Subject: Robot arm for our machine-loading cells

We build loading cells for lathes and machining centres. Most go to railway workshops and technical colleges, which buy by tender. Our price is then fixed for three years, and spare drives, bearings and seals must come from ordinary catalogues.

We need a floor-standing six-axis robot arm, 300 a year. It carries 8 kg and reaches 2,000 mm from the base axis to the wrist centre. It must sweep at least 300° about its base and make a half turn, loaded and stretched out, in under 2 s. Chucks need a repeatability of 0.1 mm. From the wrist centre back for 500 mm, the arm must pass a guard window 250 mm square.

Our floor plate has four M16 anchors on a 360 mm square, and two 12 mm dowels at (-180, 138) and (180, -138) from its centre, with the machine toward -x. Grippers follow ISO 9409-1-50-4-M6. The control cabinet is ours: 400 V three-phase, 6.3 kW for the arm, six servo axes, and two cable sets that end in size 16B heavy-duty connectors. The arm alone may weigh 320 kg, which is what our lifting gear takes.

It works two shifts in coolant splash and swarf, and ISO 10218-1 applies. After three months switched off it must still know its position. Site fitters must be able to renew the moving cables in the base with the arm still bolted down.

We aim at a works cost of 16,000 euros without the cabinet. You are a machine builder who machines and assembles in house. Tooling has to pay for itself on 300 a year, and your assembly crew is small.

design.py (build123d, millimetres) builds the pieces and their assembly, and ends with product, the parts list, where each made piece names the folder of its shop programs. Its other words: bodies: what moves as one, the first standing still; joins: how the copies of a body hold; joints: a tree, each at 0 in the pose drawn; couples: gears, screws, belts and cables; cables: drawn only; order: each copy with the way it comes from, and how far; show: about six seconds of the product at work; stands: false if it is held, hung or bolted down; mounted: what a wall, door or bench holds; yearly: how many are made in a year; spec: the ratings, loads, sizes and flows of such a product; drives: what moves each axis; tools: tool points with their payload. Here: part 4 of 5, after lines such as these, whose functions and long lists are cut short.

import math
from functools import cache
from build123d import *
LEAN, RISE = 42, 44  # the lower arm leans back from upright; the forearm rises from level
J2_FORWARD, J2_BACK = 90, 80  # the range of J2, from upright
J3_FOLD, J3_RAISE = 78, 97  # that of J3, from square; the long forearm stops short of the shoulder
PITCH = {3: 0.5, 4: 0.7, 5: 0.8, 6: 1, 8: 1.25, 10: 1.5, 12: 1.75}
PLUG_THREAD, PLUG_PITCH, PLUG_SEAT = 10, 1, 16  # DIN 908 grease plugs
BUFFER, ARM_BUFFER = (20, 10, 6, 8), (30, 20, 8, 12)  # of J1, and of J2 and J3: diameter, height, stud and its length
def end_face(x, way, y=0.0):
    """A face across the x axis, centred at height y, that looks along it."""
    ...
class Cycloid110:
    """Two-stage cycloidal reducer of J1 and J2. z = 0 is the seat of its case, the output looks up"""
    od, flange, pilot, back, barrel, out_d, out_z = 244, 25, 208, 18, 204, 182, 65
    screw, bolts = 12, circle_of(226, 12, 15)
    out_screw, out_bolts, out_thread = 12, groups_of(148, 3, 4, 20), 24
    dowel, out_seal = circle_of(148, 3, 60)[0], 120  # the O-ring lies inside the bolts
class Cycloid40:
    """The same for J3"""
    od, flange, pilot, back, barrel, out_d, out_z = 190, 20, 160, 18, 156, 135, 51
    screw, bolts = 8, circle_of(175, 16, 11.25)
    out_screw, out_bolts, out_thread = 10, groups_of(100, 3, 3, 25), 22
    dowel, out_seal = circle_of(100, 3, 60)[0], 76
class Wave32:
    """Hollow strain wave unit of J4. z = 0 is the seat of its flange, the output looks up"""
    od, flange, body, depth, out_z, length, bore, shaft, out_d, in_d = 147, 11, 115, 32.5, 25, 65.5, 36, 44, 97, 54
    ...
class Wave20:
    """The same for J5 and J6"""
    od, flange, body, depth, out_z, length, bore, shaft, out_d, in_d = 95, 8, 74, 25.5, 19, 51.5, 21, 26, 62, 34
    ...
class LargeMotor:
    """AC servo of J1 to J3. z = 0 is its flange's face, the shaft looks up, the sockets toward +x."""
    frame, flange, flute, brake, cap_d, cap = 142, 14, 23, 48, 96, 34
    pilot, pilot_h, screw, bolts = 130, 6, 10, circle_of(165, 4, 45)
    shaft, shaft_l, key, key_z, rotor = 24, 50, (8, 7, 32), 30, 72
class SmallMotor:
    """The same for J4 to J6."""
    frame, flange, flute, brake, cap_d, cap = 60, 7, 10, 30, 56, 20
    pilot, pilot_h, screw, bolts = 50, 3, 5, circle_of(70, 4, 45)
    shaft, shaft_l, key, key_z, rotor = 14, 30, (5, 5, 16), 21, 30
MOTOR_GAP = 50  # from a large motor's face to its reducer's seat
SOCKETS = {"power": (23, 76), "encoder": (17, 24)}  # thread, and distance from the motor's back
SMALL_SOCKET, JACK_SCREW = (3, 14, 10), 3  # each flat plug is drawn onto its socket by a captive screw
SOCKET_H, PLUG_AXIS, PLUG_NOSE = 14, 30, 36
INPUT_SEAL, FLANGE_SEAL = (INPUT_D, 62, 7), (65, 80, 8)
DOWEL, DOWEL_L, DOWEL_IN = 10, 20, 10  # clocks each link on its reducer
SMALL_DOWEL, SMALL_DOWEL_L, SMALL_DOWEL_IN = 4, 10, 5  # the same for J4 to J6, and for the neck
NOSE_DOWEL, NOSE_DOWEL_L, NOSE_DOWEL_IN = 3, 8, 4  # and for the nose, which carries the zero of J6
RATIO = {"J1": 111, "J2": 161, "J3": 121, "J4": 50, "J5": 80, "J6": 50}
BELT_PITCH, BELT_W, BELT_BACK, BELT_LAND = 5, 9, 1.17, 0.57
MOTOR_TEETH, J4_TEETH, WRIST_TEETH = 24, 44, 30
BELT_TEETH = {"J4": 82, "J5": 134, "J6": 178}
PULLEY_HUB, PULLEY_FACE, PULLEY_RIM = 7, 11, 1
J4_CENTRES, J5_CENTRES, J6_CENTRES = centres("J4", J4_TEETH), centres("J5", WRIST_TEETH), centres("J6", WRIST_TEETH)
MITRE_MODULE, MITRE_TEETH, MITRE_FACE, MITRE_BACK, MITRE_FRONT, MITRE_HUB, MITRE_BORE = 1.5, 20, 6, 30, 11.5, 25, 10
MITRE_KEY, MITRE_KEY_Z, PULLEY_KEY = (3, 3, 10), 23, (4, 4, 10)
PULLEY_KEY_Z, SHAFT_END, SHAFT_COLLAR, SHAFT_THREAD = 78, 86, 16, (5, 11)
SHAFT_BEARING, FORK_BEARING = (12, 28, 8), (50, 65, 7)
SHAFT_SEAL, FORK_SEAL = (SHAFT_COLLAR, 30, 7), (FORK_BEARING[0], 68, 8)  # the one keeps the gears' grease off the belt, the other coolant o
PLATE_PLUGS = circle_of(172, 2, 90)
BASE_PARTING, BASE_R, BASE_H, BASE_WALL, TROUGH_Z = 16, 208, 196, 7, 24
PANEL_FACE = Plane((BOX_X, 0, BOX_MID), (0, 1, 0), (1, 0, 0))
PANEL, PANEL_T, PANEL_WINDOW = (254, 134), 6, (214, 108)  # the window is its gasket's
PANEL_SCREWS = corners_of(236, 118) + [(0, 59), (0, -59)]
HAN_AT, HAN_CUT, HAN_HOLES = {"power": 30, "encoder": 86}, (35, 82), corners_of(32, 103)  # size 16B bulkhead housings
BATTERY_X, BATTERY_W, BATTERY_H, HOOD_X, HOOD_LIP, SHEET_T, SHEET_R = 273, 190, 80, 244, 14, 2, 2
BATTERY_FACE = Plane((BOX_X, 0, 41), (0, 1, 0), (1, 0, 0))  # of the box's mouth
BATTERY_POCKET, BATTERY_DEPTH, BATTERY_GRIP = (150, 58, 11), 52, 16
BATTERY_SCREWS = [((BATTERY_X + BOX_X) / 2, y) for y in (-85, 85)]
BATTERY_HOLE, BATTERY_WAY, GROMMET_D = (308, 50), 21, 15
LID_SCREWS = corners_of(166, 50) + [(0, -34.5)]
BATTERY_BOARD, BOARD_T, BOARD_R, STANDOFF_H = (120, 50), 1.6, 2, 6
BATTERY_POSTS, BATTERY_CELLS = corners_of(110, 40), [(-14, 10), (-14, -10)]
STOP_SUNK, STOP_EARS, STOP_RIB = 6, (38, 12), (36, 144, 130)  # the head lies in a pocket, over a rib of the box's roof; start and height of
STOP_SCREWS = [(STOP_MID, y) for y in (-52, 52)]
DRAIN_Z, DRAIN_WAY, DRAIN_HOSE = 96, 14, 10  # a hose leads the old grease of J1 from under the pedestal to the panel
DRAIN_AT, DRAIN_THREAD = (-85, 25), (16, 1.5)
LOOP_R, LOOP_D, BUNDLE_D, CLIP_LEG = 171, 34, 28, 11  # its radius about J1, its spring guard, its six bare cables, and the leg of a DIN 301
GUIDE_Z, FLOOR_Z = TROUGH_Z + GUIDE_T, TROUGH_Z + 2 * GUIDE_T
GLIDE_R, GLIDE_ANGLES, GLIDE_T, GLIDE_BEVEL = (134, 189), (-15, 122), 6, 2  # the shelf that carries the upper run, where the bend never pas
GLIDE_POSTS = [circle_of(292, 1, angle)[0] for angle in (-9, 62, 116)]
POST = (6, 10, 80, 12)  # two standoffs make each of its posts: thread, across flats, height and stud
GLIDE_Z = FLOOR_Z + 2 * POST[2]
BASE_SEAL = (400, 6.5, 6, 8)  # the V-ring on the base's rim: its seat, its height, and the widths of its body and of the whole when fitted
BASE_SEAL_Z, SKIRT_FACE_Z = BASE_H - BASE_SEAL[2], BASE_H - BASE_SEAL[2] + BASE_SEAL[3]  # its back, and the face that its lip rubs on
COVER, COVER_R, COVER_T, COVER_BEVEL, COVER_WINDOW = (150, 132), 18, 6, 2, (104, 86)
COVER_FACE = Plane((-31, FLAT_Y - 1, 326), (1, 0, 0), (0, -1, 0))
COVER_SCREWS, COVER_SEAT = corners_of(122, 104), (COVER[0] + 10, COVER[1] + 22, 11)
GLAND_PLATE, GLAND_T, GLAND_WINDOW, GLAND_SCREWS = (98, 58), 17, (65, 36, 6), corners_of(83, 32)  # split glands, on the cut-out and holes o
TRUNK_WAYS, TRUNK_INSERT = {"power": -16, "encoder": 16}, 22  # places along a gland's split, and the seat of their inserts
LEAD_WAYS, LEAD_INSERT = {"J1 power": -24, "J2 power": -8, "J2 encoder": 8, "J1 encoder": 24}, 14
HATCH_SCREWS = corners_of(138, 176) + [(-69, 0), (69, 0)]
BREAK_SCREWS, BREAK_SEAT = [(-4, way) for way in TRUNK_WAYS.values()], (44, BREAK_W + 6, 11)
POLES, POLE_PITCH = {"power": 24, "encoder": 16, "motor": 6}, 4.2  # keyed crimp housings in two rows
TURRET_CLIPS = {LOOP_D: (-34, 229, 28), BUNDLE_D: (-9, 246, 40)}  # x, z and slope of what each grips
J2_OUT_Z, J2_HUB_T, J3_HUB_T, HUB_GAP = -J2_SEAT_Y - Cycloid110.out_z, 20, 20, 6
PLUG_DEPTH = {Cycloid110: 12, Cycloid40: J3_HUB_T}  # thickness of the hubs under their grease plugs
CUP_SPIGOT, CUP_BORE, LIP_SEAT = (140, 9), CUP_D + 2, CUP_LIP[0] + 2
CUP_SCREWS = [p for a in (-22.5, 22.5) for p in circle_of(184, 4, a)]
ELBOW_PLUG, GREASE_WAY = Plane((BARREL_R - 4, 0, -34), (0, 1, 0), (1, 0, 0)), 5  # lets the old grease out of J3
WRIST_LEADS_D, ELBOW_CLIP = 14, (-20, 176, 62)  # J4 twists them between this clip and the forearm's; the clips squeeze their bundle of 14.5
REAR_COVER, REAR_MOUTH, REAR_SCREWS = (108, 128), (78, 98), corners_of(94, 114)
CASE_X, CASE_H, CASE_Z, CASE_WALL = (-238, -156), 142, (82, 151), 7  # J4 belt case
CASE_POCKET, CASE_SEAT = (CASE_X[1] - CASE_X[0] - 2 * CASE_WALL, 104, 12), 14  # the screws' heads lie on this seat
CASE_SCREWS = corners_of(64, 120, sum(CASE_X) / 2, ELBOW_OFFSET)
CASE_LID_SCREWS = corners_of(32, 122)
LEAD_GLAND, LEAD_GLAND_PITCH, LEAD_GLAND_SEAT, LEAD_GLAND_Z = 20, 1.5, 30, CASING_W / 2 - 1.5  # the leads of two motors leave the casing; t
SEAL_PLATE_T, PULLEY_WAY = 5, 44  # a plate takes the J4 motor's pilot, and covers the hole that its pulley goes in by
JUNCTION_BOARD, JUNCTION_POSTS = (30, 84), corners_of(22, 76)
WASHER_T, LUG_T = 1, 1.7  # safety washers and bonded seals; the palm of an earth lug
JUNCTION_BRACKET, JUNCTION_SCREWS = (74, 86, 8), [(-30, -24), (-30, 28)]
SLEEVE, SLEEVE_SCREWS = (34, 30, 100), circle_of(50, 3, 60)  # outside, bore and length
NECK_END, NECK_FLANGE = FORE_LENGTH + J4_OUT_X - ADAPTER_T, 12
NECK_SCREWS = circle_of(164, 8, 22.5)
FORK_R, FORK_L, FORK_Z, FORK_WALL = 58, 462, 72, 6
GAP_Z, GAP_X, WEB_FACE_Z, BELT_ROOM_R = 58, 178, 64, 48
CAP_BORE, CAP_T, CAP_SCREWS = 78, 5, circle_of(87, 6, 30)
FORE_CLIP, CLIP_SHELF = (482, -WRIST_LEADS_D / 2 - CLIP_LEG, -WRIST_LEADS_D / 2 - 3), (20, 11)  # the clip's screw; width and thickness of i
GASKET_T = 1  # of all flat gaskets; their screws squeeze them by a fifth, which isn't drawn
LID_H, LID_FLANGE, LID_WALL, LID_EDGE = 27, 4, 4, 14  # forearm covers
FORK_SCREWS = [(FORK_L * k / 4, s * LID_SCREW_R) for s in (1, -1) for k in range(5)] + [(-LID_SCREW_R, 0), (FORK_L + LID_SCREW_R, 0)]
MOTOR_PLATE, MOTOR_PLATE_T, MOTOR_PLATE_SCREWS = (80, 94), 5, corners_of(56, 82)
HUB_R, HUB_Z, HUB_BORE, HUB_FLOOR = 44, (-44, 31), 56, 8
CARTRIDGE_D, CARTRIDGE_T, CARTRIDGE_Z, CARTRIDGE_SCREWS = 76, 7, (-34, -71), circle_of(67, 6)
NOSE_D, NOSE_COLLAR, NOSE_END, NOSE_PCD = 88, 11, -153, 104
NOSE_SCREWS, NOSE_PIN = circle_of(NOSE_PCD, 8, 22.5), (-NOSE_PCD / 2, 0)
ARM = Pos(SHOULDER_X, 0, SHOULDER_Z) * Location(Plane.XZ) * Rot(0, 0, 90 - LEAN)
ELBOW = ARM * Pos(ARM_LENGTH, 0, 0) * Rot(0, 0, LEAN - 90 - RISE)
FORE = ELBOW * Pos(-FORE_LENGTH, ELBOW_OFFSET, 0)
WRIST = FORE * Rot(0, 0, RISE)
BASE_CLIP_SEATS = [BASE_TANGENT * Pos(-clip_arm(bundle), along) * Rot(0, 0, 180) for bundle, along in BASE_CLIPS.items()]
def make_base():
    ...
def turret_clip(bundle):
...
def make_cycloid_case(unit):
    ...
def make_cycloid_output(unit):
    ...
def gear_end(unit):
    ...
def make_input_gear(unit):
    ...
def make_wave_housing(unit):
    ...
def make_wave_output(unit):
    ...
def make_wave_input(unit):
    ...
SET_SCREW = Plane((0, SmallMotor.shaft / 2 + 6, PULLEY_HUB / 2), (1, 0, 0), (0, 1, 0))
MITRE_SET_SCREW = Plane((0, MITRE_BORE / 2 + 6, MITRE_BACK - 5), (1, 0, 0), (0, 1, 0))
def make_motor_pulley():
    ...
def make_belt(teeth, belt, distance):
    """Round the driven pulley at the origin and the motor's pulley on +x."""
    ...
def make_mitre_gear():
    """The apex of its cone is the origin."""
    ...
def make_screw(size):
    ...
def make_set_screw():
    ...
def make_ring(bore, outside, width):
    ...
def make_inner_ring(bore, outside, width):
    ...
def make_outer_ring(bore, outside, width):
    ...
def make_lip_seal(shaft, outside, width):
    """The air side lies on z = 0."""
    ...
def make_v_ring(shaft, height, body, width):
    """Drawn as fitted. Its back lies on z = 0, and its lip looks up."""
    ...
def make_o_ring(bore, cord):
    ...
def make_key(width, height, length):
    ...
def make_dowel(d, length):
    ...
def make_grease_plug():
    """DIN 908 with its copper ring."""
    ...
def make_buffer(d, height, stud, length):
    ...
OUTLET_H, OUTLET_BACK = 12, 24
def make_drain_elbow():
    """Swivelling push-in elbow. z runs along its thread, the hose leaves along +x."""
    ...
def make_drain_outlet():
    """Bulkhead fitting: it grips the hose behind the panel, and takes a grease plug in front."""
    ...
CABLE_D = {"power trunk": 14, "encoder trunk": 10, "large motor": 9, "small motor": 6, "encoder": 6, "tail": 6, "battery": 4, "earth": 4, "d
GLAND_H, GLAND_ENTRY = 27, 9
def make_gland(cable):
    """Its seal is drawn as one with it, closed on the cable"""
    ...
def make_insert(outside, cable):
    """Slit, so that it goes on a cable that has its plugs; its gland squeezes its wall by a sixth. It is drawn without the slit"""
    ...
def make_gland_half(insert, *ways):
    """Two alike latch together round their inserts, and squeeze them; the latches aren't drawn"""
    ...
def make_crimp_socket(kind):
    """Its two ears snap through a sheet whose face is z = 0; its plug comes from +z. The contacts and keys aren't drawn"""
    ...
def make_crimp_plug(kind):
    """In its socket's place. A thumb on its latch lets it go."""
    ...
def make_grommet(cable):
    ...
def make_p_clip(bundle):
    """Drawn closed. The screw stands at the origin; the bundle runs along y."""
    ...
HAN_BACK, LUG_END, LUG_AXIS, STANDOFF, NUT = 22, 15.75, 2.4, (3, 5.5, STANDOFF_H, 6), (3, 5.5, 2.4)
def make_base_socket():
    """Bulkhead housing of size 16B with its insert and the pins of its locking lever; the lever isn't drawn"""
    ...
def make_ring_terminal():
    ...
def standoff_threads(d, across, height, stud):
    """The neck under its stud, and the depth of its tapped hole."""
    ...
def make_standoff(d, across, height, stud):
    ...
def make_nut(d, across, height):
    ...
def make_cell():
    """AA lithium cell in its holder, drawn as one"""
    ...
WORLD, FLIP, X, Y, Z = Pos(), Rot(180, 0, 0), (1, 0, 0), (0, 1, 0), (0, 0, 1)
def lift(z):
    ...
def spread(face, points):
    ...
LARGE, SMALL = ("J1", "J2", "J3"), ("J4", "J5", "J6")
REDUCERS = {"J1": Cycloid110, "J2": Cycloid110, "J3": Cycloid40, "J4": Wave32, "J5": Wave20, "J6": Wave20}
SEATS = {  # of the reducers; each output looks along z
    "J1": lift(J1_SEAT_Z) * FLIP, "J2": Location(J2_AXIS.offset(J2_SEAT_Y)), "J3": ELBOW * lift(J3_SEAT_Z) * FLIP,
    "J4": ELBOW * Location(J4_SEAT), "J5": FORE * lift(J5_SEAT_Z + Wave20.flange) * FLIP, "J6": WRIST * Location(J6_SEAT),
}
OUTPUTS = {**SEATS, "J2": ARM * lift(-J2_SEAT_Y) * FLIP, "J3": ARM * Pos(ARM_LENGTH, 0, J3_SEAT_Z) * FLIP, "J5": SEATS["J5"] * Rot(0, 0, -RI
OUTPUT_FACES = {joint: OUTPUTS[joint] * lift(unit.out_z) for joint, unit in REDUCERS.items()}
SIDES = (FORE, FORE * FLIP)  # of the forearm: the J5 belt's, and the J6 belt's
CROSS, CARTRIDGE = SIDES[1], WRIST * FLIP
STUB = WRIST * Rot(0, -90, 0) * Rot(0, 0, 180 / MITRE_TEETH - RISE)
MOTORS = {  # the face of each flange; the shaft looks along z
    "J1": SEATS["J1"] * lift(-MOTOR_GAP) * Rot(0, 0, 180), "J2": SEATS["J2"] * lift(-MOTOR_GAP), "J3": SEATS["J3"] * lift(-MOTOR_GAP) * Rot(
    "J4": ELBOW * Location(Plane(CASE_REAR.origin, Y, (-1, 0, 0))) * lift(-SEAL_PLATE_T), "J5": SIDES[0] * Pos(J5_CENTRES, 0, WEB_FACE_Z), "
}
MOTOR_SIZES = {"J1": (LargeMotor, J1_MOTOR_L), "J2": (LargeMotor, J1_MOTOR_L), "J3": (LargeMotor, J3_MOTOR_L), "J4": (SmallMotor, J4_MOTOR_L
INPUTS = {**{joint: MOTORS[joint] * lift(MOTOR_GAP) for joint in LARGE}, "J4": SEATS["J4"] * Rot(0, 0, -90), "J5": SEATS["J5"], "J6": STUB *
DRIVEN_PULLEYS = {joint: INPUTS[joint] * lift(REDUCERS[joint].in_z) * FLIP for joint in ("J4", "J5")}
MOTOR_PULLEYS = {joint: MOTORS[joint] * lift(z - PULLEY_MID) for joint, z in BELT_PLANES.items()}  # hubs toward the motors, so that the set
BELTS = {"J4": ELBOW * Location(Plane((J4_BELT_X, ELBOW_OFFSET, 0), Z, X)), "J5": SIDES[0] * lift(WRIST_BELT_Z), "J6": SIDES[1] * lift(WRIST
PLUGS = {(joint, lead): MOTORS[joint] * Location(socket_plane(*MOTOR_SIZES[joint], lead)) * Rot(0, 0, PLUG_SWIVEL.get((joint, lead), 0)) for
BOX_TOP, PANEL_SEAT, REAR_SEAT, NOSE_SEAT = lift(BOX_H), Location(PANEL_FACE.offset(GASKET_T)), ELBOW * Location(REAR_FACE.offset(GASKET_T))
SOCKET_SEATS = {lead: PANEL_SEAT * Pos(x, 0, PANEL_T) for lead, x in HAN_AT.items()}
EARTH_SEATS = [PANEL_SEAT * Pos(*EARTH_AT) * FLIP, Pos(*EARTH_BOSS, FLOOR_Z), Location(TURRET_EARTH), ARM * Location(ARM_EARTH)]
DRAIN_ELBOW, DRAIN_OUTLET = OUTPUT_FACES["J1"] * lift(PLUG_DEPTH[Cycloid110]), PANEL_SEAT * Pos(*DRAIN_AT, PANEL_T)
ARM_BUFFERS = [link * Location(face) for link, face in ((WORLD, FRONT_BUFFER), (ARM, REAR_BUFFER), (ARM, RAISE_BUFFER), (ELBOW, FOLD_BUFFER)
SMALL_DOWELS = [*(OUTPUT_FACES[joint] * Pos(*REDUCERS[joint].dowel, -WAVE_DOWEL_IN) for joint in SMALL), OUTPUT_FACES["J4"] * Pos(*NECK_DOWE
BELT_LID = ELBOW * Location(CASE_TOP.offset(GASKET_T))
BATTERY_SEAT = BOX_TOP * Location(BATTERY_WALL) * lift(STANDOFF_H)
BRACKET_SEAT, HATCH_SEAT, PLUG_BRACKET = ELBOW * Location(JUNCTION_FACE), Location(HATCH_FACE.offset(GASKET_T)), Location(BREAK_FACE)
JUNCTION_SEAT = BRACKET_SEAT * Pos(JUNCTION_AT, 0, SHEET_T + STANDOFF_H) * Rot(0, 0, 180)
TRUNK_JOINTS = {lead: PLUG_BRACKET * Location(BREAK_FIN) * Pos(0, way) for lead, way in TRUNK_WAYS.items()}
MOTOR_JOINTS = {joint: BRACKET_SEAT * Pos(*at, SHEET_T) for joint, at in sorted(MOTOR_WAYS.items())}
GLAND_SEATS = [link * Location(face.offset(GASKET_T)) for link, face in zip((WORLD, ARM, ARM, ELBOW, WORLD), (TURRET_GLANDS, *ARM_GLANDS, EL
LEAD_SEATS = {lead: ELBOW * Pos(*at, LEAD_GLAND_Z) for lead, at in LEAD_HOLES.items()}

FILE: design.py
CLIP_SEATS = [*BASE_CLIP_SEATS, *(Location(turret_clip(bundle)) for bundle in TURRET_CLIPS), ELBOW * Pos(*ELBOW_CLIP) * Rot(0, 0, 90) * FLIP, FORE * Pos(*FORE_CLIP) * Rot(0, 0, -90)]
GROMMET_SEAT = BOX_TOP * Pos(*BATTERY_HOLE)
GREASE_SEATS = [
    *(place * FLIP for joint in ("J1", "J2") for place in spread(SEATS[joint] * lift(-MOTOR_GAP), PLATE_PLUGS)),
    DRAIN_OUTLET * lift(OUTLET_H), *(OUTPUT_FACES[joint] * lift(PLUG_DEPTH[REDUCERS[joint]]) for joint in ("J2", "J3")),
    WRIST * Location(WRIST_PLUGS[0]), ELBOW * Location(ELBOW_PLUG), WRIST * Location(WRIST_PLUGS[1]),
]

SCREWS = {  # size, the face under the heads, and the places on it
    **{f"{joint} case": ("ISO4762 M12x70", SEATS[joint] * lift(Cycloid110.flange), Cycloid110.bolts) for joint in ("J1", "J2")},
    **{f"{joint} output": ("ISO4762 M12x40", OUTPUT_FACES[joint] * lift(J2_HUB_T), Cycloid110.out_bolts) for joint in ("J1", "J2")},
    **{f"{joint} gear": ("ISO4762 M8x65", INPUTS[joint] * lift(gear_end(Cycloid110) + WASHER_T), [(0, 0)]) for joint in ("J1", "J2")},
    **{f"{joint} motor": ("ISO4762 M10x30", MOTORS[joint] * lift(-LargeMotor.flange) * FLIP, LargeMotor.bolts) for joint in LARGE},
    "J3 case": ("ISO4762 M8x35", SEATS["J3"] * lift(Cycloid40.flange), Cycloid40.bolts),
    "J3 output": ("ISO4762 M10x40", OUTPUT_FACES["J3"] * lift(J3_HUB_T), Cycloid40.out_bolts),
    "J3 gear": ("ISO4762 M8x50", INPUTS["J3"] * lift(gear_end(Cycloid40) + WASHER_T), [(0, 0)]),
    "J3 plate": ("ISO4762 M8x30", MOTORS["J3"] * FLIP, CUP_SCREWS),
    "stop": ("ISO4762 M12x35", BOX_TOP * lift(STOP_EARS[1]), STOP_SCREWS),
    "shelf": ("ISO10642 M6x16", lift(GLIDE_Z + GLIDE_T), GLIDE_POSTS),
    "belt lid": ("ISO7380 M4x10", BELT_LID * lift(SHEET_T), CASE_LID_SCREWS),
    "J4 case": ("ISO4762 M5x20", SEATS["J4"] * lift(Wave32.flange), Wave32.bolts),
    "J4 output": ("ISO4762 M5x16", OUTPUT_FACES["J4"] * lift(OUTPUT_GRIP), Wave32.out_bolts),
    "J4 pulley": ("ISO4762 M4x10", DRIVEN_PULLEYS["J4"] * lift(PULLEY_WEB), Wave32.in_bolts),
    "J4 motor": ("ISO4762 M5x25", MOTORS["J4"] * lift(-SmallMotor.flange - WASHER_T) * FLIP, SmallMotor.bolts),
    "belt case": ("ISO4762 M5x25", ELBOW * lift(CASE_Z[0] + CASE_SEAT), CASE_SCREWS),
    "sleeve": ("ISO4762 M3x10", OUTPUT_FACES["J4"] * lift(ADAPTER_TOP + SLEEVE_RIM[1]), SLEEVE_SCREWS),
    "neck": ("ISO4762 M6x25", FORE * Location(end_face(NECK_END - NECK_FLANGE, -1)), NECK_SCREWS),
    **{f"{joint} motor": ("ISO4762 M5x12", MOTORS[joint] * lift(-SmallMotor.flange) * FLIP, SmallMotor.bolts) for joint in ("J5", "J6")},
    **{f"{joint} plate": ("ISO4762 M4x12", MOTORS[joint] * lift(MOTOR_PLATE_T), MOTOR_PLATE_SCREWS) for joint in ("J5", "J6")},
    "J5 case": ("ISO4762 M3x14", SEATS["J5"] * FLIP, Wave20.bolts),
    "J5 output": ("ISO4762 M4x12", OUTPUT_FACES["J5"] * lift(HUB_FLOOR), Wave20.out_bolts),
    "J5 pulley": ("ISO4762 M3x10", DRIVEN_PULLEYS["J5"] * lift(PULLEY_WEB), Wave20.in_bolts),
    "J6 case": ("ISO4762 M3x14", SEATS["J6"] * lift(Wave20.flange), Wave20.bolts),
    "J6 output": ("ISO4762 M4x14", OUTPUT_FACES["J6"] * lift(OUTPUT_GRIP), Wave20.out_bolts),
    "J6 pulley": ("ISO4762 M5x10", CROSS * lift(WASHER_Z + 1), [(0, 0)]),
    "stub": ("ISO4762 M3x10", STUB * lift(STUB_FACE - PULLEY_WEB) * FLIP, Wave20.in_bolts),
    "cartridge": ("ISO4762 M4x14", CARTRIDGE * lift(CARTRIDGE_FACE), CARTRIDGE_SCREWS),
    "cap": ("ISO7380 M4x10", CROSS * lift(WEB_FACE_Z + CAP_T), CAP_SCREWS),
    "nose": ("ISO4762 M3x16", NOSE_SEAT * lift(NOSE_COLLAR), NOSE_SCREWS),
    **{f"cover {k}": ("ISO7380 M4x12", side * lift(FORK_Z + GASKET_T + LID_FLANGE), FORK_SCREWS) for k, side in enumerate(SIDES, 1)},
    "turret cover": ("ISO7380 M5x12", Location(COVER_FACE) * lift(COVER_T), COVER_SCREWS),
    "panel": ("ISO7380 M5x16", PANEL_SEAT * lift(PANEL_T), PANEL_SCREWS),
    "elbow cover": ("ISO7380 M5x16", REAR_SEAT * lift(PANEL_T), REAR_SCREWS),
    "battery box": ("ISO4762 M5x25", BOX_TOP * lift(BATTERY_GRIP), BATTERY_SCREWS),
    **{f"earth {k}": ("ISO4762 M5x8", place * lift(LUG_T + WASHER_T), [(0, 0)]) for k, place in enumerate(EARTH_SEATS, 1)},
    "lid": ("ISO7380 M4x10", BOX_TOP * Location(LID_FACE), LID_SCREWS),
    "hatch": ("ISO7380 M5x16", HATCH_SEAT * lift(PANEL_T), HATCH_SCREWS),
    "plug bracket": ("ISO4762 M5x10", PLUG_BRACKET * lift(SHEET_T), BREAK_SCREWS),
    "junction bracket": ("ISO7380 M5x12", BRACKET_SEAT * lift(SHEET_T), JUNCTION_SCREWS),
    "battery board": ("ISO4762 M3x5", BATTERY_SEAT * lift(BOARD_T), BATTERY_POSTS),
    "junction board": ("ISO4762 M3x5", JUNCTION_SEAT * lift(BOARD_T), JUNCTION_POSTS),
    **{f"{lead} socket": ("ISO7380 M4x10", place * lift(5), HAN_HOLES) for lead, place in SOCKET_SEATS.items()},
    **{f"glands {k}": ("ISO4762 M5x25", gland * lift(GLAND_T), GLAND_SCREWS) for k, gland in enumerate(GLAND_SEATS, 1)},
    **{f"clip {k}": ("ISO4762 M6x12", clip * lift(2), [(0, 0)]) for k, clip in enumerate(CLIP_SEATS, 1)},
}


def screws(size):
    return [place * make_screw(size) for its_size, face, points in SCREWS.values() if its_size == size for place in spread(face, points)]


def under_heads(*groups):
    return [place * lift(-WASHER_T) for name in groups for place in spread(*SCREWS[name][1:])]


def motors(make, *joints):
    return [MOTORS[joint] * make(*MOTOR_SIZES[joint]) for joint in joints]


def shaft_key(frame, d, key, z):
    return frame * Location(key_plane(d, key, z)) * make_key(*key)


if __name__ == "__main__":
    assembly = Compound(children=[
        Pos() * make_base(),  # Base-1
        Pos() * make_turret(),  # Turret-1
        ARM * make_lower_arm(),  # Lower arm-1
        ELBOW * make_elbow_housing(),  # Elbow housing-1
        FORE * make_forearm(),  # Forearm-1
        *[side * lift(FORK_Z + GASKET_T) * make_forearm_cover() for side in SIDES],  # Forearm cover
        *[side * lift(FORK_Z) * make_cover_gasket() for side in SIDES],  # Cover gasket
        WRIST * make_wrist_body(),  # Wrist body-1
        NOSE_SEAT * make_wrist_nose(),  # Wrist nose-1
        OUTPUT_FACES["J6"] * make_tool_flange(),  # Tool flange-1
        Location(COVER_FACE) * make_turret_cover(),  # Turret cover-1
        BOX_TOP * make_stop_block(),  # Stop block-1
        *[BOX_TOP * Location(face) * make_buffer(*BUFFER) for face in BUFFER_FACES],  # Buffer
        *[place * make_buffer(*ARM_BUFFER) for place in ARM_BUFFERS],  # Arm buffer
        lift(TROUGH_Z) * make_loop_liner(),  # Loop liner-1
        lift(GUIDE_Z) * make_loop_guide(),  # Loop guide-1
        *[place * make_standoff(*POST) for z in (FLOOR_Z, FLOOR_Z + POST[2]) for place in spread(lift(z), GLIDE_POSTS)],  # Shelf post
        lift(GLIDE_Z) * make_loop_shelf(),  # Loop shelf-1
        lift(BASE_SEAL_Z) * make_v_ring(*BASE_SEAL),  # Base seal-1
        DRAIN_ELBOW * make_drain_elbow(),  # Drain elbow-1
        DRAIN_OUTLET * make_drain_outlet(),  # Drain outlet-1
        *[SEATS[joint] * make_motor_plate() for joint in ("J1", "J2")],  # Motor plate
        SEATS["J3"] * make_elbow_motor_plate(),  # Elbow motor plate-1
        *motors(make_motor_stator, "J1", "J2"),  # Large motor stator
        *motors(make_motor_rotor, "J1", "J2"),  # Large motor rotor
        *motors(make_motor_brake, "J1", "J2"),  # Large motor brake
        *motors(make_motor_encoder, "J1", "J2"),  # Large motor encoder
        *motors(make_motor_stator, "J3"),  # Elbow motor stator
        *motors(make_motor_rotor, "J3"),  # Elbow motor rotor
        *motors(make_motor_brake, "J3"),  # Elbow motor brake
        *motors(make_motor_encoder, "J3"),  # Elbow motor encoder
        *motors(make_motor_stator, "J4"),  # Roll motor stator
        *motors(make_motor_rotor, "J4"),  # Roll motor rotor
        *motors(make_motor_brake, "J4"),  # Roll motor brake
        *motors(make_motor_encoder, "J4"),  # Roll motor encoder
        *motors(make_motor_stator, "J5", "J6"),  # Wrist motor stator
        *motors(make_motor_rotor, "J5", "J6"),  # Wrist motor rotor
        *motors(make_motor_brake, "J5", "J6"),  # Wrist motor brake
        *motors(make_motor_encoder, "J5", "J6"),  # Wrist motor encoder
        *[PLUGS[joint, "power"] * make_motor_plug("power") for joint in LARGE],  # Power plug
        *[PLUGS[joint, "encoder"] * make_motor_plug("encoder") for joint in LARGE],  # Encoder plug
        *[PLUGS[joint, "power"] * make_flat_plug() for joint in SMALL],  # Flat power plug
        *[PLUGS[joint, "encoder"] * make_flat_plug() for joint in SMALL],  # Flat encoder plug
        SEATS["J1"] * make_cycloid_case(Cycloid110),  # J1 reducer case-1
        OUTPUTS["J1"] * make_cycloid_output(Cycloid110),  # J1 reducer output-1
        INPUTS["J1"] * make_input_gear(Cycloid110),  # J1 reducer input-1
        SEATS["J2"] * make_cycloid_case(Cycloid110),  # J2 reducer case-1
        OUTPUTS["J2"] * make_cycloid_output(Cycloid110),  # J2 reducer output-1
        INPUTS["J2"] * make_input_gear(Cycloid110),  # J2 reducer input-1
        SEATS["J3"] * make_cycloid_case(Cycloid40),  # J3 reducer case-1
        OUTPUTS["J3"] * make_cycloid_output(Cycloid40),  # J3 reducer output-1
        INPUTS["J3"] * make_input_gear(Cycloid40),  # J3 reducer input-1
        SEATS["J4"] * make_wave_housing(Wave32),  # J4 reducer case-1
        OUTPUTS["J4"] * make_wave_output(Wave32),  # J4 reducer output-1
        INPUTS["J4"] * make_wave_input(Wave32),  # J4 reducer input-1
        SEATS["J5"] * make_wave_housing(Wave20),  # J5 reducer case-1
        OUTPUTS["J5"] * make_wave_output(Wave20),  # J5 reducer output-1
        INPUTS["J5"] * make_wave_input(Wave20),  # J5 reducer input-1
        SEATS["J6"] * make_wave_housing(Wave20),  # J6 reducer case-1
        OUTPUTS["J6"] * make_wave_output(Wave20),  # J6 reducer output-1
        INPUTS["J6"] * make_wave_input(Wave20),  # J6 reducer input-1
        *[shaft_key(MOTORS[joint], LargeMotor.shaft, LargeMotor.key, LargeMotor.key_z) for joint in LARGE],  # Large motor key
        *[shaft_key(MOTORS[joint], SmallMotor.shaft, SmallMotor.key, SmallMotor.key_z) for joint in SMALL],  # Small motor key
        *[OUTPUT_FACES[joint] * Pos(*REDUCERS[joint].dowel, DOWEL_IN - DOWEL_L) * make_dowel(DOWEL, DOWEL_L) for joint in LARGE],  # Dowel
        *[place * make_dowel(SMALL_DOWEL, SMALL_DOWEL_L) for place in SMALL_DOWELS],  # Small dowel
        NOSE_SEAT * Pos(*NOSE_PIN, -NOSE_DOWEL_IN) * make_dowel(NOSE_DOWEL, NOSE_DOWEL_L),  # Nose dowel-1
        *[SEATS[joint] * lift(SEAL_Z) * make_lip_seal(*INPUT_SEAL) for joint in LARGE],  # Input seal
        *[MOTORS[joint] * lift(2.7) * make_o_ring(LargeMotor.pilot - 4, 2) for joint in LARGE],  # Motor O-ring
        *[SEATS[joint] * lift(-Cycloid110.back / 2) * make_o_ring(Cycloid110.pilot - 5, 3) for joint in ("J1", "J2")],  # Large case O-ring
        *[OUTPUT_FACES[joint] * lift(-1.2) * make_o_ring(Cycloid110.out_seal - 3, 3) for joint in ("J1", "J2")],  # Large output O-ring
        SEATS["J3"] * lift(-Cycloid40.back / 2) * make_o_ring(Cycloid40.pilot - 5, 3),  # Elbow case O-ring-1
        OUTPUT_FACES["J3"] * lift(-1.2) * make_o_ring(Cycloid40.out_seal - 3, 3),  # Elbow output O-ring-1

        SEATS["J3"] * lift(CUP_GROOVE[0] + CUP_GROOVE[1] / 2) * make_o_ring(CUP_SPIGOT[0] - 5, 3),  # Elbow plate O-ring-1
        *[place * make_grease_plug() for place in GREASE_SEATS],  # Grease plug
        ELBOW * make_belt_case(),  # Belt case-1
        BELT_LID * lift(-GASKET_T) * make_belt_gasket(),  # Belt gasket-1
        BELT_LID * make_belt_lid(),  # Belt lid-1
        MOTORS["J4"] * make_seal_plate(),  # Seal plate-1
        MOTORS["J4"] * lift(SEAL_PLATE_T + CASE_WALL) * make_nut_plate(),  # Nut plate-1
        OUTPUT_FACES["J4"] * make_roll_flange(),  # Roll flange-1
        OUTPUT_FACES["J4"] * lift(ADAPTER_TOP) * make_cable_sleeve(),  # Cable sleeve-1
        *[MOTORS[joint] * make_tension_plate() for joint in ("J5", "J6")],  # Tension plate
        *[place * make_motor_pulley() for place in MOTOR_PULLEYS.values()],  # Motor pulley
        DRIVEN_PULLEYS["J4"] * make_j4_pulley(),  # J4 pulley-1
        DRIVEN_PULLEYS["J5"] * make_j5_pulley(),  # J5 pulley-1
        CROSS * make_j6_pulley(),  # J6 pulley-1
        BELTS["J4"] * make_belt(J4_TEETH, "J4", J4_CENTRES),  # J4 belt-1
        BELTS["J5"] * make_belt(WRIST_TEETH, "J5", J5_CENTRES),  # J5 belt-1
        BELTS["J6"] * make_belt(WRIST_TEETH, "J6", J6_CENTRES),  # J6 belt-1
        CROSS * make_cross_shaft(),  # Cross shaft-1
        STUB * make_stub_shaft(),  # Stub shaft-1
        *[shaft * make_mitre_gear() for shaft in (CROSS, STUB)],  # Mitre gear
        *[shaft_key(shaft, MITRE_BORE, MITRE_KEY, MITRE_KEY_Z) for shaft in (CROSS, STUB)],  # Gear key
        shaft_key(CROSS, 2 * SHAFT_R, PULLEY_KEY, PULLEY_KEY_Z),  # Pulley key-1
        *[place * make_set_screw() for place in [pulley * Location(SET_SCREW) for pulley in MOTOR_PULLEYS.values()] + [shaft * Location(MITRE_SET_SCREW) for shaft in (CROSS, STUB)]],  # Set screw
        CARTRIDGE * make_bearing_cartridge(),  # Bearing cartridge-1
        CROSS * make_bearing_spacer(),  # Bearing spacer-1
        CROSS * make_bearing_cap(),  # Bearing cap-1
        *[CROSS * lift(z) * make_inner_ring(*SHAFT_BEARING) for z in BEARING_Z],  # Shaft bearing inner
        *[CROSS * lift(z) * make_outer_ring(*SHAFT_BEARING) for z in BEARING_Z],  # Shaft bearing outer
        CROSS * lift(FORK_BEARING_Z) * make_inner_ring(*FORK_BEARING),  # Fork bearing inner-1
        CROSS * lift(FORK_BEARING_Z) * make_outer_ring(*FORK_BEARING),  # Fork bearing outer-1
        CROSS * lift(WASHER_Z) * make_ring(5.3, 15, 1),  # End washer-1
        CROSS * lift(BEARING_Z[0] - 0.5) * FLIP * make_lip_seal(*SHAFT_SEAL),  # Shaft seal-1
        CROSS * lift(FORK_SEAL_Z) * make_lip_seal(*FORK_SEAL),  # Fork seal-1
        NOSE_SEAT * lift(NOSE_SEAL_Z + FLANGE_SEAL[2]) * FLIP * make_lip_seal(*FLANGE_SEAL),  # Flange seal-1
        Location(PANEL_FACE) * make_panel_gasket(),  # Panel gasket-1
        PANEL_SEAT * make_connector_panel(),  # Connector panel-1
        SOCKET_SEATS["power"] * make_base_socket(),  # Power socket-1
        SOCKET_SEATS["encoder"] * make_base_socket(),  # Encoder socket-1
        *[place * make_ring_terminal() for place in EARTH_SEATS],  # Earth terminal
        *[place * make_ring(5.3, 9, WASHER_T) for place in under_heads("J4 motor", "earth 1", "earth 2", "earth 3", "earth 4")],  # Safety washer
        *[place * make_ring(8.7, 14, WASHER_T) for place in under_heads("J1 gear", "J2 gear", "J3 gear")],  # Bonded seal
        BOX_TOP * make_box_gasket(),  # Box gasket-1
        BOX_TOP * Location(BATTERY_FACE) * make_lid_gasket(),  # Lid gasket-1
        BOX_TOP * make_battery_box(),  # Battery box-1
        BOX_TOP * make_battery_lid(),  # Battery lid-1
        BATTERY_SEAT * make_battery_board(),  # Battery board-1
        *[place * make_cell() for place in spread(BATTERY_SEAT * lift(BOARD_T), BATTERY_CELLS)],  # Cell
        REAR_SEAT * lift(-GASKET_T) * make_elbow_gasket(),  # Elbow gasket-1
        REAR_SEAT * make_elbow_cover(),  # Elbow cover-1
        JUNCTION_SEAT * make_junction_board(),  # Junction board-1
        BRACKET_SEAT * make_junction_bracket(),  # Junction bracket-1
        *[place * make_crimp_socket("motor") for place in MOTOR_JOINTS.values()],  # Motor lead socket
        *[place * make_crimp_plug("motor") for place in MOTOR_JOINTS.values()],  # Motor lead plug
        HATCH_SEAT * lift(-GASKET_T) * make_hatch_gasket(),  # Hatch gasket-1
        HATCH_SEAT * make_hatch_cover(),  # Hatch cover-1
        PLUG_BRACKET * make_plug_bracket(),  # Plug bracket-1
        TRUNK_JOINTS["power"] * make_crimp_socket("power"),  # Power trunk socket-1
        TRUNK_JOINTS["power"] * make_crimp_plug("power"),  # Power trunk plug-1
        TRUNK_JOINTS["encoder"] * make_crimp_socket("encoder"),  # Encoder trunk socket-1
        TRUNK_JOINTS["encoder"] * make_crimp_plug("encoder"),  # Encoder trunk plug-1
        *[place * make_standoff(*STANDOFF) for board, posts in ((BATTERY_SEAT, BATTERY_POSTS), (JUNCTION_SEAT, JUNCTION_POSTS)) for place in spread(board * lift(-STANDOFF_H), posts)],  # Standoff
        *[place * FLIP * make_nut(*NUT) for place in spread(BRACKET_SEAT, ELBOW_POSTS)],  # Nut
        *[place * lift(-GASKET_T) * make_gland_gasket() for place in GLAND_SEATS],  # Gland gasket
        *[place * Rot(0, 0, turn) * make_gland_half(TRUNK_INSERT, *TRUNK_WAYS.values()) for place in GLAND_SEATS[:4] for turn in (0, 180)],  # Trunk gland half
        *[GLAND_SEATS[4] * Rot(0, 0, turn) * make_gland_half(LEAD_INSERT, *LEAD_WAYS.values()) for turn in (0, 180)],  # Lead gland half
        *[place * Pos(TRUNK_WAYS["power"], 0) * make_insert(TRUNK_INSERT, CABLE_D["power trunk"]) for place in GLAND_SEATS[:4]],  # Power trunk grommet
        *[place * Pos(TRUNK_WAYS["encoder"], 0) * make_insert(TRUNK_INSERT, CABLE_D["encoder trunk"]) for place in GLAND_SEATS[:4]],  # Encoder trunk grommet
        *[GLAND_SEATS[4] * Pos(LEAD_WAYS[f"{joint} power"], 0) * make_insert(LEAD_INSERT, CABLE_D["large motor"]) for joint in ("J1", "J2")],  # Power lead grommet
        *[GLAND_SEATS[4] * Pos(LEAD_WAYS[f"{joint} encoder"], 0) * make_insert(LEAD_INSERT, CABLE_D["encoder"]) for joint in ("J1", "J2")],  # Encoder lead grommet
        LEAD_SEATS["J3 power"] * make_gland(CABLE_D["large motor"]),  # Large gland-1
        *[place * make_gland(CABLE_D["encoder"]) for lead, place in LEAD_SEATS.items() if lead != "J3 power"],  # Small gland
        GROMMET_SEAT * make_grommet(CABLE_D["battery"]),  # Small grommet-1
        *[place * make_p_clip(LOOP_D) for place in CLIP_SEATS[0:4:2]],  # Cable clip
        *[place * make_p_clip(BUNDLE_D) for place in CLIP_SEATS[1:4:2]],  # Bundle clip
        *[place * make_p_clip(WRIST_LEADS_D) for place in CLIP_SEATS[4:]],  # Wrist lead clip
        *screws("ISO4762 M12x70"),  # Cap screw M12x70
        *screws("ISO4762 M12x40"),  # Cap screw M12x40
        *screws("ISO4762 M12x35"),  # Cap screw M12x35
        *screws("ISO4762 M10x40"),  # Cap screw M10x40
        *screws("ISO4762 M10x30"),  # Cap screw M10x30
        *screws("ISO4762 M8x65"),  # Cap screw M8x65
        *screws("ISO4762 M8x50"),  # Cap screw M8x50
        *screws("ISO4762 M8x35"),  # Cap screw M8x35
        *screws("ISO4762 M8x30"),  # Cap screw M8x30
        *screws("ISO4762 M6x25"),  # Cap screw M6x25
        *screws("ISO4762 M6x16"),  # Cap screw M6x16
        *screws("ISO4762 M6x12"),  # Cap screw M6x12
        *screws("ISO4762 M5x25"),  # Cap screw M5x25
        *screws("ISO4762 M5x20"),  # Cap screw M5x20
        *screws("ISO4762 M5x16"),  # Cap screw M5x16
        *screws("ISO4762 M5x12"),  # Cap screw M5x12
        *screws("ISO4762 M5x10"),  # Cap screw M5x10
        *screws("ISO4762 M5x8"),  # Cap screw M5x8
        *screws("ISO4762 M4x14"),  # Cap screw M4x14
        *screws("ISO4762 M4x12"),  # Cap screw M4x12
        *screws("ISO4762 M4x10"),  # Cap screw M4x10
        *screws("ISO4762 M3x16"),  # Cap screw M3x16
        *screws("ISO4762 M3x14"),  # Cap screw M3x14
        *screws("ISO4762 M3x10"),  # Cap screw M3x10
        *screws("ISO4762 M3x5"),  # Cap screw M3x5
        *screws("ISO10642 M6x16"),  # Countersunk screw M6x16
        *screws("ISO7380 M5x16"),  # Button screw M5x16
        *screws("ISO7380 M5x12"),  # Button screw M5x12
        *screws("ISO7380 M4x12"),  # Button screw M4x12
        *screws("ISO7380 M4x10"),  # Button screw M4x10
    ])


# ================================================================ the product
def point(frame, *at):
    return [round(v, 3) for v in (frame * Pos(*at)).position]


def heading(frame, *way):
    return [round(v, 6) for v in ((frame * Pos(*way)).position - frame.position).normalized()]


def copies(name, *numbers):
    return [f"{name}-{k}" for k in numbers]


def screw_name(size):
    standard, thread_size = size.split()
    return {"ISO4762": "Cap screw ", "ISO7380": "Button screw ", "ISO10642": "Countersunk screw "}[standard] + thread_size


def screwed(*groups):
    """The copies of the screws in these groups."""
    names, count = [], {}
    for group, (size, _, points) in SCREWS.items():
        first = count.get(size, 0)
        count[size] = first + len(points)
        names += copies(screw_name(size), *range(first + 1, count[size] + 1)) if group in groups else []
    return names


def made(name, material, finish):
    return {name: {"folder": name.lower().replace(" ", "_"), "material": material, "finish": finish}}


def bought(name, material, finish, grams, threads=(), **more):
    return {"bought": name, "material": material, "finish": finish, "grams": grams, **({"threads": list(threads)} if threads else {}), **more}


def thread(male, d, start, end, pitch=None):
    return {"male": male, "d": d, "pitch": pitch or PITCH[d], "from": list(start), "to": list(end)}


def motor_pieces(name, rating, joint, grams):
    motor, length = MOTOR_SIZES[joint]
    sold_as, threads = f"AC servo motor {rating}, with 24 V spring brake for its rated torque and 23-bit absolute encoder", {}
    for part, lead in (("stator", "power"), ("brake", "encoder")):
        socket = Location(socket_plane(motor, length, lead))
        if motor is LargeMotor:
            threads[part] = [thread(True, SOCKETS[lead][0], point(socket, 0, 0, SOCKET_H), point(socket, 0, 0, 3), 1)]
        else:
            threads[part] = [thread(False, JACK_SCREW, point(socket, 0, 0, SMALL_SOCKET[0]), point(socket, 0, 0, SMALL_SOCKET[0] - 8))]
    if motor is LargeMotor:
        threads["rotor"] = [thread(False, 8, (0, 0, motor.shaft_l), (0, 0, motor.shaft_l - 19))]
    return {f"{name} motor {part}": bought(sold_as, "steel", "steel" if part == "rotor" else "black paint", mass, threads.get(part)) for part, mass in zip(("stator", "rotor", "brake", "encoder"), grams)}


def reducer_pieces(joint, sold_as, grams):
    unit = REDUCERS[joint]
    threads = {"output": [thread(False, unit.out_screw, (*p, unit.out_z), (*p, unit.out_z - unit.out_thread)) for p in unit.out_bolts]}
    if joint in SMALL:
        threads["input"] = [thread(False, unit.in_screw, (*p, unit.in_z), (*p, unit.in_z + unit.in_thread)) for p in unit.in_bolts]
    return {f"{joint} reducer {part}": bought(sold_as, "steel", "steel", mass, threads.get(part)) for part, mass in zip(("case", "output", "input"), grams)}


def standoff_piece(size, metal, finish, grams):
    (d, across, height, stud), (neck, depth) = size, standoff_threads(*size)
    return bought(f"male-female hexagon standoff M{d} x {height} + {stud}, {across} across flats, {metal}", metal, finish, grams,
                  [thread(True, d, (0, 0, -neck), (0, 0, -stud)), thread(False, d, (0, 0, height), (0, 0, height - depth))])


def crimp_pieces(name, kind, grams):
    rating = f"{POLES[kind]} poles at {POLE_PITCH} mm, 600 V 13 A, keyed"
    return {f"{name} socket": bought(f"crimp socket housing with panel ears, {rating}", "pa6", "white plastic", grams), f"{name} plug": bought(f"crimp plug housing with latch, {rating}", "pa6", "white plastic", grams)}


WHITE, BLACK, CLEAR_ANODISED = "#f2f2ee paint", "black paint", "anodised aluminium"
ALLOY, CAST_ALLOY, SHEET, RUBBER = "aluminium 6061-T6", "aluminium A356", "steel DC01", ("rubber NBR", "black rubber")
# The foundry delivers the iron stress-relieved and the A356 heat-treated to T6; neither is a step of the shop
pieces = {
    **made("Base", "cast iron", WHITE), **made("Turret", "ductile iron", WHITE), **made("Lower arm", "ductile iron", WHITE),
    **made("Elbow housing", CAST_ALLOY, WHITE), **made("Forearm", CAST_ALLOY, WHITE), **made("Forearm cover", CAST_ALLOY, WHITE), **made("Wrist body", CAST_ALLOY, WHITE),
    **made("Motor plate", ALLOY, WHITE), **made("Elbow motor plate", ALLOY, BLACK), **made("Belt case", ALLOY, BLACK), **made("Wrist nose", ALLOY, BLACK),
    **made("Roll flange", ALLOY, WHITE), **made("Turret cover", ALLOY, WHITE), **made("Bearing cap", ALLOY, CLEAR_ANODISED),
    **made("J4 pulley", ALLOY, CLEAR_ANODISED), **made("J5 pulley", ALLOY, CLEAR_ANODISED), **made("J6 pulley", ALLOY, CLEAR_ANODISED),
    **made("Tool flange", "steel C45", "blackened steel"), **made("Stop block", "structural steel S355", WHITE), **made("Bearing cartridge", "steel C45", "zinc steel"),
    **made("Cross shaft", "steel C45", "steel"), **made("Stub shaft", "steel C45", "steel"), **made("Bearing spacer", "steel C45", "steel"),
    **made("Cable sleeve", ALLOY, CLEAR_ANODISED), **made("Cover gasket", *RUBBER), **made("Panel gasket", *RUBBER),
    **made("Connector panel", ALLOY, WHITE), **made("Battery box", ALLOY, WHITE), **made("Battery lid", SHEET, WHITE), **made("Elbow cover", ALLOY, WHITE), **made("Hatch cover", ALLOY, WHITE),
    **made("Nut plate", "mild steel S235", "zinc steel"), **made("Tension plate", "mild steel S235", "zinc steel"),
    **made("Battery board", "FR4", "green"), **made("Junction board", "FR4", "green"),
    **made("Elbow gasket", *RUBBER), **made("Gland gasket", *RUBBER), **made("Box gasket", *RUBBER), **made("Lid gasket", *RUBBER),
    **made("Belt gasket", *RUBBER), **made("Belt lid", SHEET, BLACK), **made("Loop guide", "HDPE", "black plastic"),
    **made("Loop liner", "HDPE", "black plastic"), **made("Loop shelf", "acetal (POM)", "black plastic"), **made("Hatch gasket", *RUBBER),
    **made("Junction bracket", SHEET, "zinc steel"), **made("Plug bracket", SHEET, "zinc steel"), **made("Seal plate", "mild steel S235", BLACK),
    **motor_pieces("Large", "2 kW, 400 V, 9.6 N m at 2000 rpm, 3000 rpm at most", "J1", (5500, 2300, 1400, 300)),
    **motor_pieces("Elbow", "1.5 kW, 400 V, 7.2 N m at 2000 rpm, 3000 rpm at most", "J3", (4500, 1900, 1300, 300)),
    **motor_pieces("Roll", "400 W, 400 V, 1.27 N m at 3000 rpm, 6000 rpm at most", "J4", (900, 350, 450, 100)),
    **motor_pieces("Wrist", "200 W, 400 V, 0.64 N m at 3000 rpm, 6000 rpm at most", "J5", (620, 230, 450, 100)),
    **reducer_pieces("J1", f"cycloidal reducer 110E, {RATIO['J1']} to 1, 1078 N m, with main bearings, output seal and input gear", (7000, 9900, 500)),
    **reducer_pieces("J2", f"cycloidal reducer 110E, {RATIO['J2']} to 1, 1078 N m, with main bearings, output seal and input gear", (7000, 9900, 500)),
    **reducer_pieces("J3", f"cycloidal reducer 40E, {RATIO['J3']} to 1, 412 N m, with main bearings, output seal and input gear", (3700, 5200, 400)),
    **reducer_pieces("J4", f"sealed hollow-shaft strain wave reducer of size 32, {RATIO['J4']} to 1, 76 N m, with crossed roller bearing", (2100, 700, 350)),
    **reducer_pieces("J5", f"sealed hollow-shaft strain wave reducer of size 20, {RATIO['J5']} to 1, 34 N m, with crossed roller bearing", (938, 276, 120)),
    **reducer_pieces("J6", f"sealed hollow-shaft strain wave reducer of size 20, {RATIO['J6']} to 1, 25 N m, with crossed roller bearing", (938, 276, 120)),
    **{f"{lead.title()} plug": bought(f"keyed angle plug M{d}, {poles}, IP67", "zinc", "black paint", grams, [thread(False, d, (0, 0, 4), (0, 0, SOCKET_H + 0.5), 1)])
       for lead, d, poles, grams in (("power", SOCKETS["power"][0], "6 poles, 630 V 28 A", 110), ("encoder", SOCKETS["encoder"][0], "8 poles, 60 V 3 A", 60))},
    **{f"Flat {lead} plug": bought(f"keyed flat plug with a captive screw, {poles}, IP65", "pa6", "black plastic", 6, [thread(True, JACK_SCREW, (0, 0, SMALL_SOCKET[0]), (0, 0, -SMALL_SOCKET[0]))])
       for lead, poles in (("power", "6 poles, 500 V 5 A"), ("encoder", "7 poles, 30 V 1 A"))},
    **{f"{joint} belt": bought(f"timing belt round-tooth 5 mm, {BELT_W} wide, endless, {teeth * BELT_PITCH} long, {teeth} teeth", "rubber", "black rubber", round(0.17 * teeth), flexible=True) for joint, teeth in BELT_TEETH.items()},
    "Motor pulley": bought(f"timing pulley HTD 5M, {MOTOR_TEETH} teeth, {BELT_W} mm belt, bore {SmallMotor.shaft} with keyway", "aluminium", "aluminium", 42, [thread(False, 4, (0, 14, PULLEY_HUB / 2), (0, 7, PULLEY_HUB / 2))]),
    "Mitre gear": bought(f"mitre gear module {MITRE_MODULE}, {MITRE_TEETH} teeth, hardened and lapped, bore {MITRE_BORE} with keyway", "hardened steel", "steel", 65, [thread(False, 4, (0, MITRE_HUB / 2, MITRE_BACK - 5), (0, MITRE_BORE / 2, MITRE_BACK - 5))]),
    **{name: bought("parallel key DIN6885 A {} x {} x {}, steel C45".format(*key), "steel", "steel", grams)
       for name, key, grams in (("Large motor key", LargeMotor.key, 13), ("Small motor key", SmallMotor.key, 3), ("Gear key", MITRE_KEY, 0.7), ("Pulley key", PULLEY_KEY, 1.2))},
    **{name: bought("rotary shaft seal {} x {} x {}, type A, nbr".format(*size), "rubber", "black rubber", grams) for name, size, grams in (("Input seal", INPUT_SEAL, 22), ("Flange seal", FLANGE_SEAL, 26), ("Shaft seal", SHAFT_SEAL, 6), ("Fork seal", FORK_SEAL, 23))},
    "Base seal": bought(f"V-ring seal V-{BASE_SEAL[0]}L, for a {BASE_SEAL[0]} mm shaft, {BASE_SEAL[3]} mm wide when fitted, nbr", "rubber", "black rubber", 45),
    "Motor O-ring": {"bought": f"ORING {LargeMotor.pilot - 4}x2"}, "Elbow plate O-ring": {"bought": f"ORING {CUP_SPIGOT[0] - 5}x3"},
    "Large case O-ring": {"bought": f"ORING {Cycloid110.pilot - 5}x3"}, "Large output O-ring": {"bought": f"ORING {Cycloid110.out_seal - 3}x3"},
    "Elbow case O-ring": {"bought": f"ORING {Cycloid40.pilot - 5}x3"}, "Elbow output O-ring": {"bought": f"ORING {Cycloid40.out_seal - 3}x3"},
    **{f"Shaft bearing {ring}": bought("deep groove ball bearing 6001-2RS, 12 x 28 x 8, sealed and greased for life, 5.1 kN", "steel", "steel", grams) for ring, grams in (("inner", 7), ("outer", 15))},
    **{f"Fork bearing {ring}": bought("thin section bearing 6810-2RS, 50 x 65 x 7, radial, sealed and greased for life, 6.1 kN", "steel", "steel", grams) for ring, grams in (("inner", 20), ("outer", 32))},
    "Dowel": {"bought": f"ISO2338 {DOWEL}x{DOWEL_L}"}, "Small dowel": {"bought": f"ISO2338 {SMALL_DOWEL}x{SMALL_DOWEL_L}"}, "Set screw": {"bought": "ISO4026 M4x6"},
    "Nose dowel": {"bought": f"ISO2338 {NOSE_DOWEL}x{NOSE_DOWEL_L}"}, "Nut": {"bought": "ISO4032 M3"},
    "Standoff": standoff_piece(STANDOFF, "brass", "brass", 1.41), "Shelf post": standoff_piece(POST, "steel", "zinc steel", 53),
    "Safety washer": bought("serrated safety washer VS 5, 5.3 x 9 x 1, spring steel", "steel", "zinc steel", 0.3),
    "Bonded seal": bought("bonded seal M8, 8.7 x 14 x 1, nitrile, 400 bar", "steel", "zinc steel", 0.6),  # its rubber lip is drawn as one with its ring
    "End washer": bought("large or penny washer ISO7093 M5, 15 x 1, zinc steel", "steel", "zinc steel", 1.2),
    "Grease plug": bought("screw plug DIN908 M10x1, steel, hexagon socket 5, with sealing ring", "steel", "zinc steel", 8, [thread(True, PLUG_THREAD, (0, 0, 0), (0, 0, -7), PLUG_PITCH)]),
    **{name: bought("polyurethane stop buffer {} x {}, one stud M{} x {}".format(*size), "rubber", "black rubber", grams, [thread(True, size[2], (0, 0, 0), (0, 0, -size[3]))])
       for name, size, grams in (("Buffer", BUFFER, 10), ("Arm buffer", ARM_BUFFER, 34))},
    "Drain elbow": bought(f"long push-in elbow M10x1, {DRAIN_HOSE} mm tube, swivelling, nickel-plated brass", "brass", "nickel", 38, [thread(True, PLUG_THREAD, (0, 0, 0), (0, 0, -7), PLUG_PITCH)]),
    "Drain outlet": bought(f"push-in bulkhead fitting M16x1.5, {DRAIN_HOSE} mm tube to a female M10x1, nickel-plated brass", "brass", "nickel", 42,
                           [thread(True, DRAIN_THREAD[0], (0, 0, 0), (0, 0, -8), DRAIN_THREAD[1]), thread(False, PLUG_THREAD, (0, 0, OUTLET_H), (0, 0, 3), PLUG_PITCH)]),
    "Power socket": bought("heavy-duty connector size 16B, bulkhead housing with its gasket, 40 poles, 500 V 16 A, keyed", "aluminium", "grey paint", 260),
    "Encoder socket": bought("heavy-duty connector size 16B, bulkhead housing with its gasket, 40 poles, 50 V 5 A, screened, keyed", "aluminium", "grey paint", 240),
    "Earth terminal": bought("bare ring terminal 4 mm2, M5", "copper", "tin", 1.5),
    **crimp_pieces("Power trunk", "power", 14), **crimp_pieces("Encoder trunk", "encoder", 10), **crimp_pieces("Motor lead", "motor", 4),
    "Cell": bought("lithium thionyl chloride cell AA 3.6 V 2.6 Ah, not rechargeable, in a board holder", "pp", "black plastic", 23),
    **{f"{name} gland half": bought(f"half of a split cable gland for a size 10B cut-out, {len(ways)} ways, glass-filled nylon, IP65", "pa6", "black plastic", 35) for name, ways in (("Trunk", TRUNK_WAYS), ("Lead", LEAD_WAYS))},
    **{f"{name} grommet": bought(f"slit grommet {seat_d} for a split cable gland, seals and grips a {CABLE_D[kind]} mm cable, nitrile", "rubber", "black rubber", grams)
       for name, seat_d, kind, grams in (("Power trunk", TRUNK_INSERT, "power trunk", 4), ("Encoder trunk", TRUNK_INSERT, "encoder trunk", 6), ("Power lead", LEAD_INSERT, "large motor", 2), ("Encoder lead", LEAD_INSERT, "encoder", 2))},
    **{f"{name} gland": bought(f"dome-cap cable gland with M{LEAD_GLAND} x {LEAD_GLAND_PITCH} entry and sealing ring, grips {grips} mm, light grey nylon, IP68", "pa6", "light grey plastic", 12, [thread(True, LEAD_GLAND, (0, 0, 0), (0, 0, -GLAND_ENTRY), LEAD_GLAND_PITCH)])
       for name, grips in (("Large", "7 to 13"), ("Small", "5 to 9"))},
    "Small grommet": bought(f"push-in rubber grommet for a {GROMMET_D} mm hole, cable {CABLE_D['battery']} mm", "rubber", "black rubber", 2),
    **{name: bought(f"cushioned steel loop clamp DIN 3016 for a {d} mm bundle, M6 fixing", "steel", "zinc steel", grams) for name, d, grams in (("Cable clip", LOOP_D, 22), ("Bundle clip", BUNDLE_D, 19), ("Wrist lead clip", WRIST_LEADS_D, 13))},
    # Cap screws are of class 12.9, and the covers' button screws stainless; all go in with threadlocker, which also seals the holes that are tapped through.
    **{screw_name(size): {"bought": size, "finish": "blackened steel" if size.startswith("ISO4762") else "stainless steel"} for size, _, _ in SCREWS.values()},
}

# Each motor's name and copy, and the number of its key, plugs and seal among their kind
MOTOR_COPY = {"J1": ("Large", 1), "J2": ("Large", 2), "J3": ("Elbow", 1), "J4": ("Roll", 1), "J5": ("Wrist", 1), "J6": ("Wrist", 2)}
NUMBER = {joint: k for group in (LARGE, SMALL) for k, joint in enumerate(group, 1)}


def motor_parts(joint, *parts):
    return ["{} motor {part}-{}".format(*MOTOR_COPY[joint], part=part) for part in parts or ("stator", "rotor", "brake", "encoder")]


def reducer_parts(joint, *parts):
    return [f"{joint} reducer {part}-1" for part in parts or ("case", "output", "input")]


def numbered(joint, *names):
    return [f"{name}-{NUMBER[joint]}" for name in names]


def fixed(joint):
    """What a joint's drive leaves on the link that carries its motor."""
    own = numbered(joint, "Power plug", "Encoder plug", "Input seal", "Motor O-ring") if joint in LARGE else [f"{joint} belt-1", *numbered(joint, "Flat power plug", "Flat encoder plug")]
    return motor_parts(joint, "stator", "brake", "encoder") + own + screwed(f"{joint} motor", f"{joint} plate")


def case(joint):
    return reducer_parts(joint, "case") + screwed(f"{joint} case")


def output(joint):
    return reducer_parts(joint, "output") + screwed(f"{joint} output")


LEAD_GROMMETS, ELBOW_LEAD_GLANDS = copies("Power lead grommet", 1, 2) + copies("Encoder lead grommet", 1, 2), ["Large gland-1", *copies("Small gland", 1, 2, 3)]
TRUNK_SOCKETS, TRUNK_PLUGS = ([f"{lead} trunk {part}-1" for lead in ("Power", "Encoder")] for part in ("socket", "plug"))
LEAD_SOCKETS, LEAD_PLUGS = (copies(f"Motor lead {part}", 1, 2, 3, 4) for part in ("socket", "plug"))


def gland_parts(k):
    """The two halves of a split gland, and its grommets."""
    if k == len(GLAND_SEATS):
        return *copies("Lead gland half", 1, 2), LEAD_GROMMETS
    return *copies("Trunk gland half", 2 * k - 1, 2 * k), [f"Power trunk grommet-{k}", f"Encoder trunk grommet-{k}"]


def gland_set(k):
    *halves, grommets = gland_parts(k)
    return [f"Gland gasket-{k}", *halves, *grommets, *screwed(f"glands {k}")]


def earth_set(k):
    return [f"Earth terminal-{k}", f"Safety washer-{k + 4}", *screwed(f"earth {k}")]


bodies = {
    "base": ["Base-1"],
    "turret": ["Turret-1", "Turret cover-1", "Cable clip-2", "Bundle clip-2", "Arm buffer-1", *earth_set(3), *copies("Motor plate", 1, 2), *copies("Large case O-ring", 1, 2), *copies("Grease plug", 1, 2, 3, 4),
               *fixed("J1"), *case("J1"), *fixed("J2"), *case("J2"), *gland_set(1), *gland_set(5),
               "Hatch gasket-1", "Hatch cover-1", "Plug bracket-1", *TRUNK_SOCKETS, *TRUNK_PLUGS, *screwed("turret cover", "clip 3", "clip 4", "hatch", "plug bracket")],
    "lower arm": ["Lower arm-1", *copies("Arm buffer", 2, 3), *earth_set(4), "Large output O-ring-2", "Elbow output O-ring-1", *copies("Dowel", 2, 3), *copies("Grease plug", 6, 7), *output("J2"), *output("J3"), *gland_set(2), *gland_set(3)],
    "elbow": ["Elbow housing-1", "Elbow motor plate-1", "Elbow case O-ring-1", "Elbow plate O-ring-1", "Belt case-1", "Nut plate-1", "Elbow gasket-1", "Elbow cover-1", "Junction board-1", "Junction bracket-1", "Seal plate-1",
              "Belt gasket-1", "Belt lid-1", "Arm buffer-4", "Grease plug-9", "Wrist lead clip-1", *copies("Safety washer", 1, 2, 3, 4), *ELBOW_LEAD_GLANDS, *copies("Standoff", 5, 6, 7, 8), *copies("Nut", 1, 2, 3, 4), *fixed("J3"), *case("J3"), *fixed("J4"), *case("J4"), *gland_set(4),
              *LEAD_SOCKETS, *LEAD_PLUGS, *screwed("belt case", "belt lid", "elbow cover", "junction bracket", "junction board", "clip 5")],
    "forearm": ["Forearm-1", "Roll flange-1", "Cable sleeve-1", "Bearing cap-1", "Fork bearing outer-1", "Fork seal-1", "Wrist lead clip-2", *copies("Small dowel", 1, 4), *(name for kind in ("Forearm cover", "Cover gasket", "Tension plate") for name in copies(kind, 1, 2)),
                *output("J4"), *fixed("J5"), *case("J5"), *fixed("J6"), *screwed("sleeve", "neck", "cap", "cover 1", "cover 2", "clip 6")],
    "wrist": ["Wrist body-1", "Bearing cartridge-1", "Fork bearing inner-1", "Wrist nose-1", "Flange seal-1", "Shaft seal-1", "Small dowel-2", "Nose dowel-1", *copies("Grease plug", 8, 10), *copies("Shaft bearing outer", 1, 2), *output("J5"), *case("J6"), *screwed("cartridge", "nose")],
    "flange": ["Tool flange-1", "Small dowel-3", *output("J6")],
    **{f"{joint} rotor": motor_parts(joint, "rotor") + numbered(joint, "Large motor key", "Bonded seal") + reducer_parts(joint, "input") + screwed(f"{joint} gear") for joint in LARGE},
    **{f"{joint} rotor": motor_parts(joint, "rotor") + numbered(joint, "Small motor key", "Motor pulley", "Set screw") for joint in SMALL},
    **{f"{joint} input": [f"{joint} pulley-1", *reducer_parts(joint, "input"), *screwed(f"{joint} pulley")] for joint in ("J4", "J5")},
    "J6 input": ["Stub shaft-1", "Mitre gear-2", "Gear key-2", "Set screw-5", *reducer_parts("J6", "input"), *screwed("stub")],
    "J6 shaft": ["Cross shaft-1", "Mitre gear-1", "Gear key-1", "Set screw-4", "Bearing spacer-1", "J6 pulley-1", "Pulley key-1", "End washer-1", *copies("Shaft bearing inner", 1, 2), *screwed("J6 pulley")],
}

AXES = {  # link before, link after, range from the pose, rated and peak N m, degrees a second
    "J1": ("base", "turret", (-170, 170), 840, 2500, 148),
    "J2": ("turret", "lower arm", (-J2_FORWARD - LEAN, J2_BACK - LEAN), 1078, 2695, 110),
    "J3": ("lower arm", "elbow", (LEAN - RISE - J3_FOLD, LEAN - RISE + J3_RAISE), 412, 1029, 140),
    "J4": ("elbow", "forearm", (-180, 180), 76, 216, 200),
    "J5": ("forearm", "wrist", (RISE - 130, RISE + 105), 34, 74, 170),
    "J6": ("wrist", "flange", (-350, 350), 25, 56, 320),
}
CARRIER = {"J1": "turret", "J2": "turret", "J3": "elbow", "J4": "elbow", "J5": "forearm", "J6": "forearm"}  # of each motor


def hinge(name, on, moves, frame, **more):
    return {"name": name, "type": "hinge", "on": on, "moves": moves, "at": point(frame, 0, 0, 0), "axis": heading(frame, *Z), **more}


joints = [
    *(hinge(joint, on, moves, SEATS[joint] * (FLIP if joint == "J1" else Pos()), range=list(limits)) for joint, (on, moves, limits, *_) in AXES.items()),
    *(hinge(f"{joint} rotor", CARRIER[joint], f"{joint} rotor", MOTORS[joint]) for joint in AXES),
    *(hinge(f"{joint} input", AXES[joint][0], f"{joint} input", INPUTS[joint]) for joint in SMALL),
    hinge("J6 shaft", "wrist", "J6 shaft", CROSS),
]
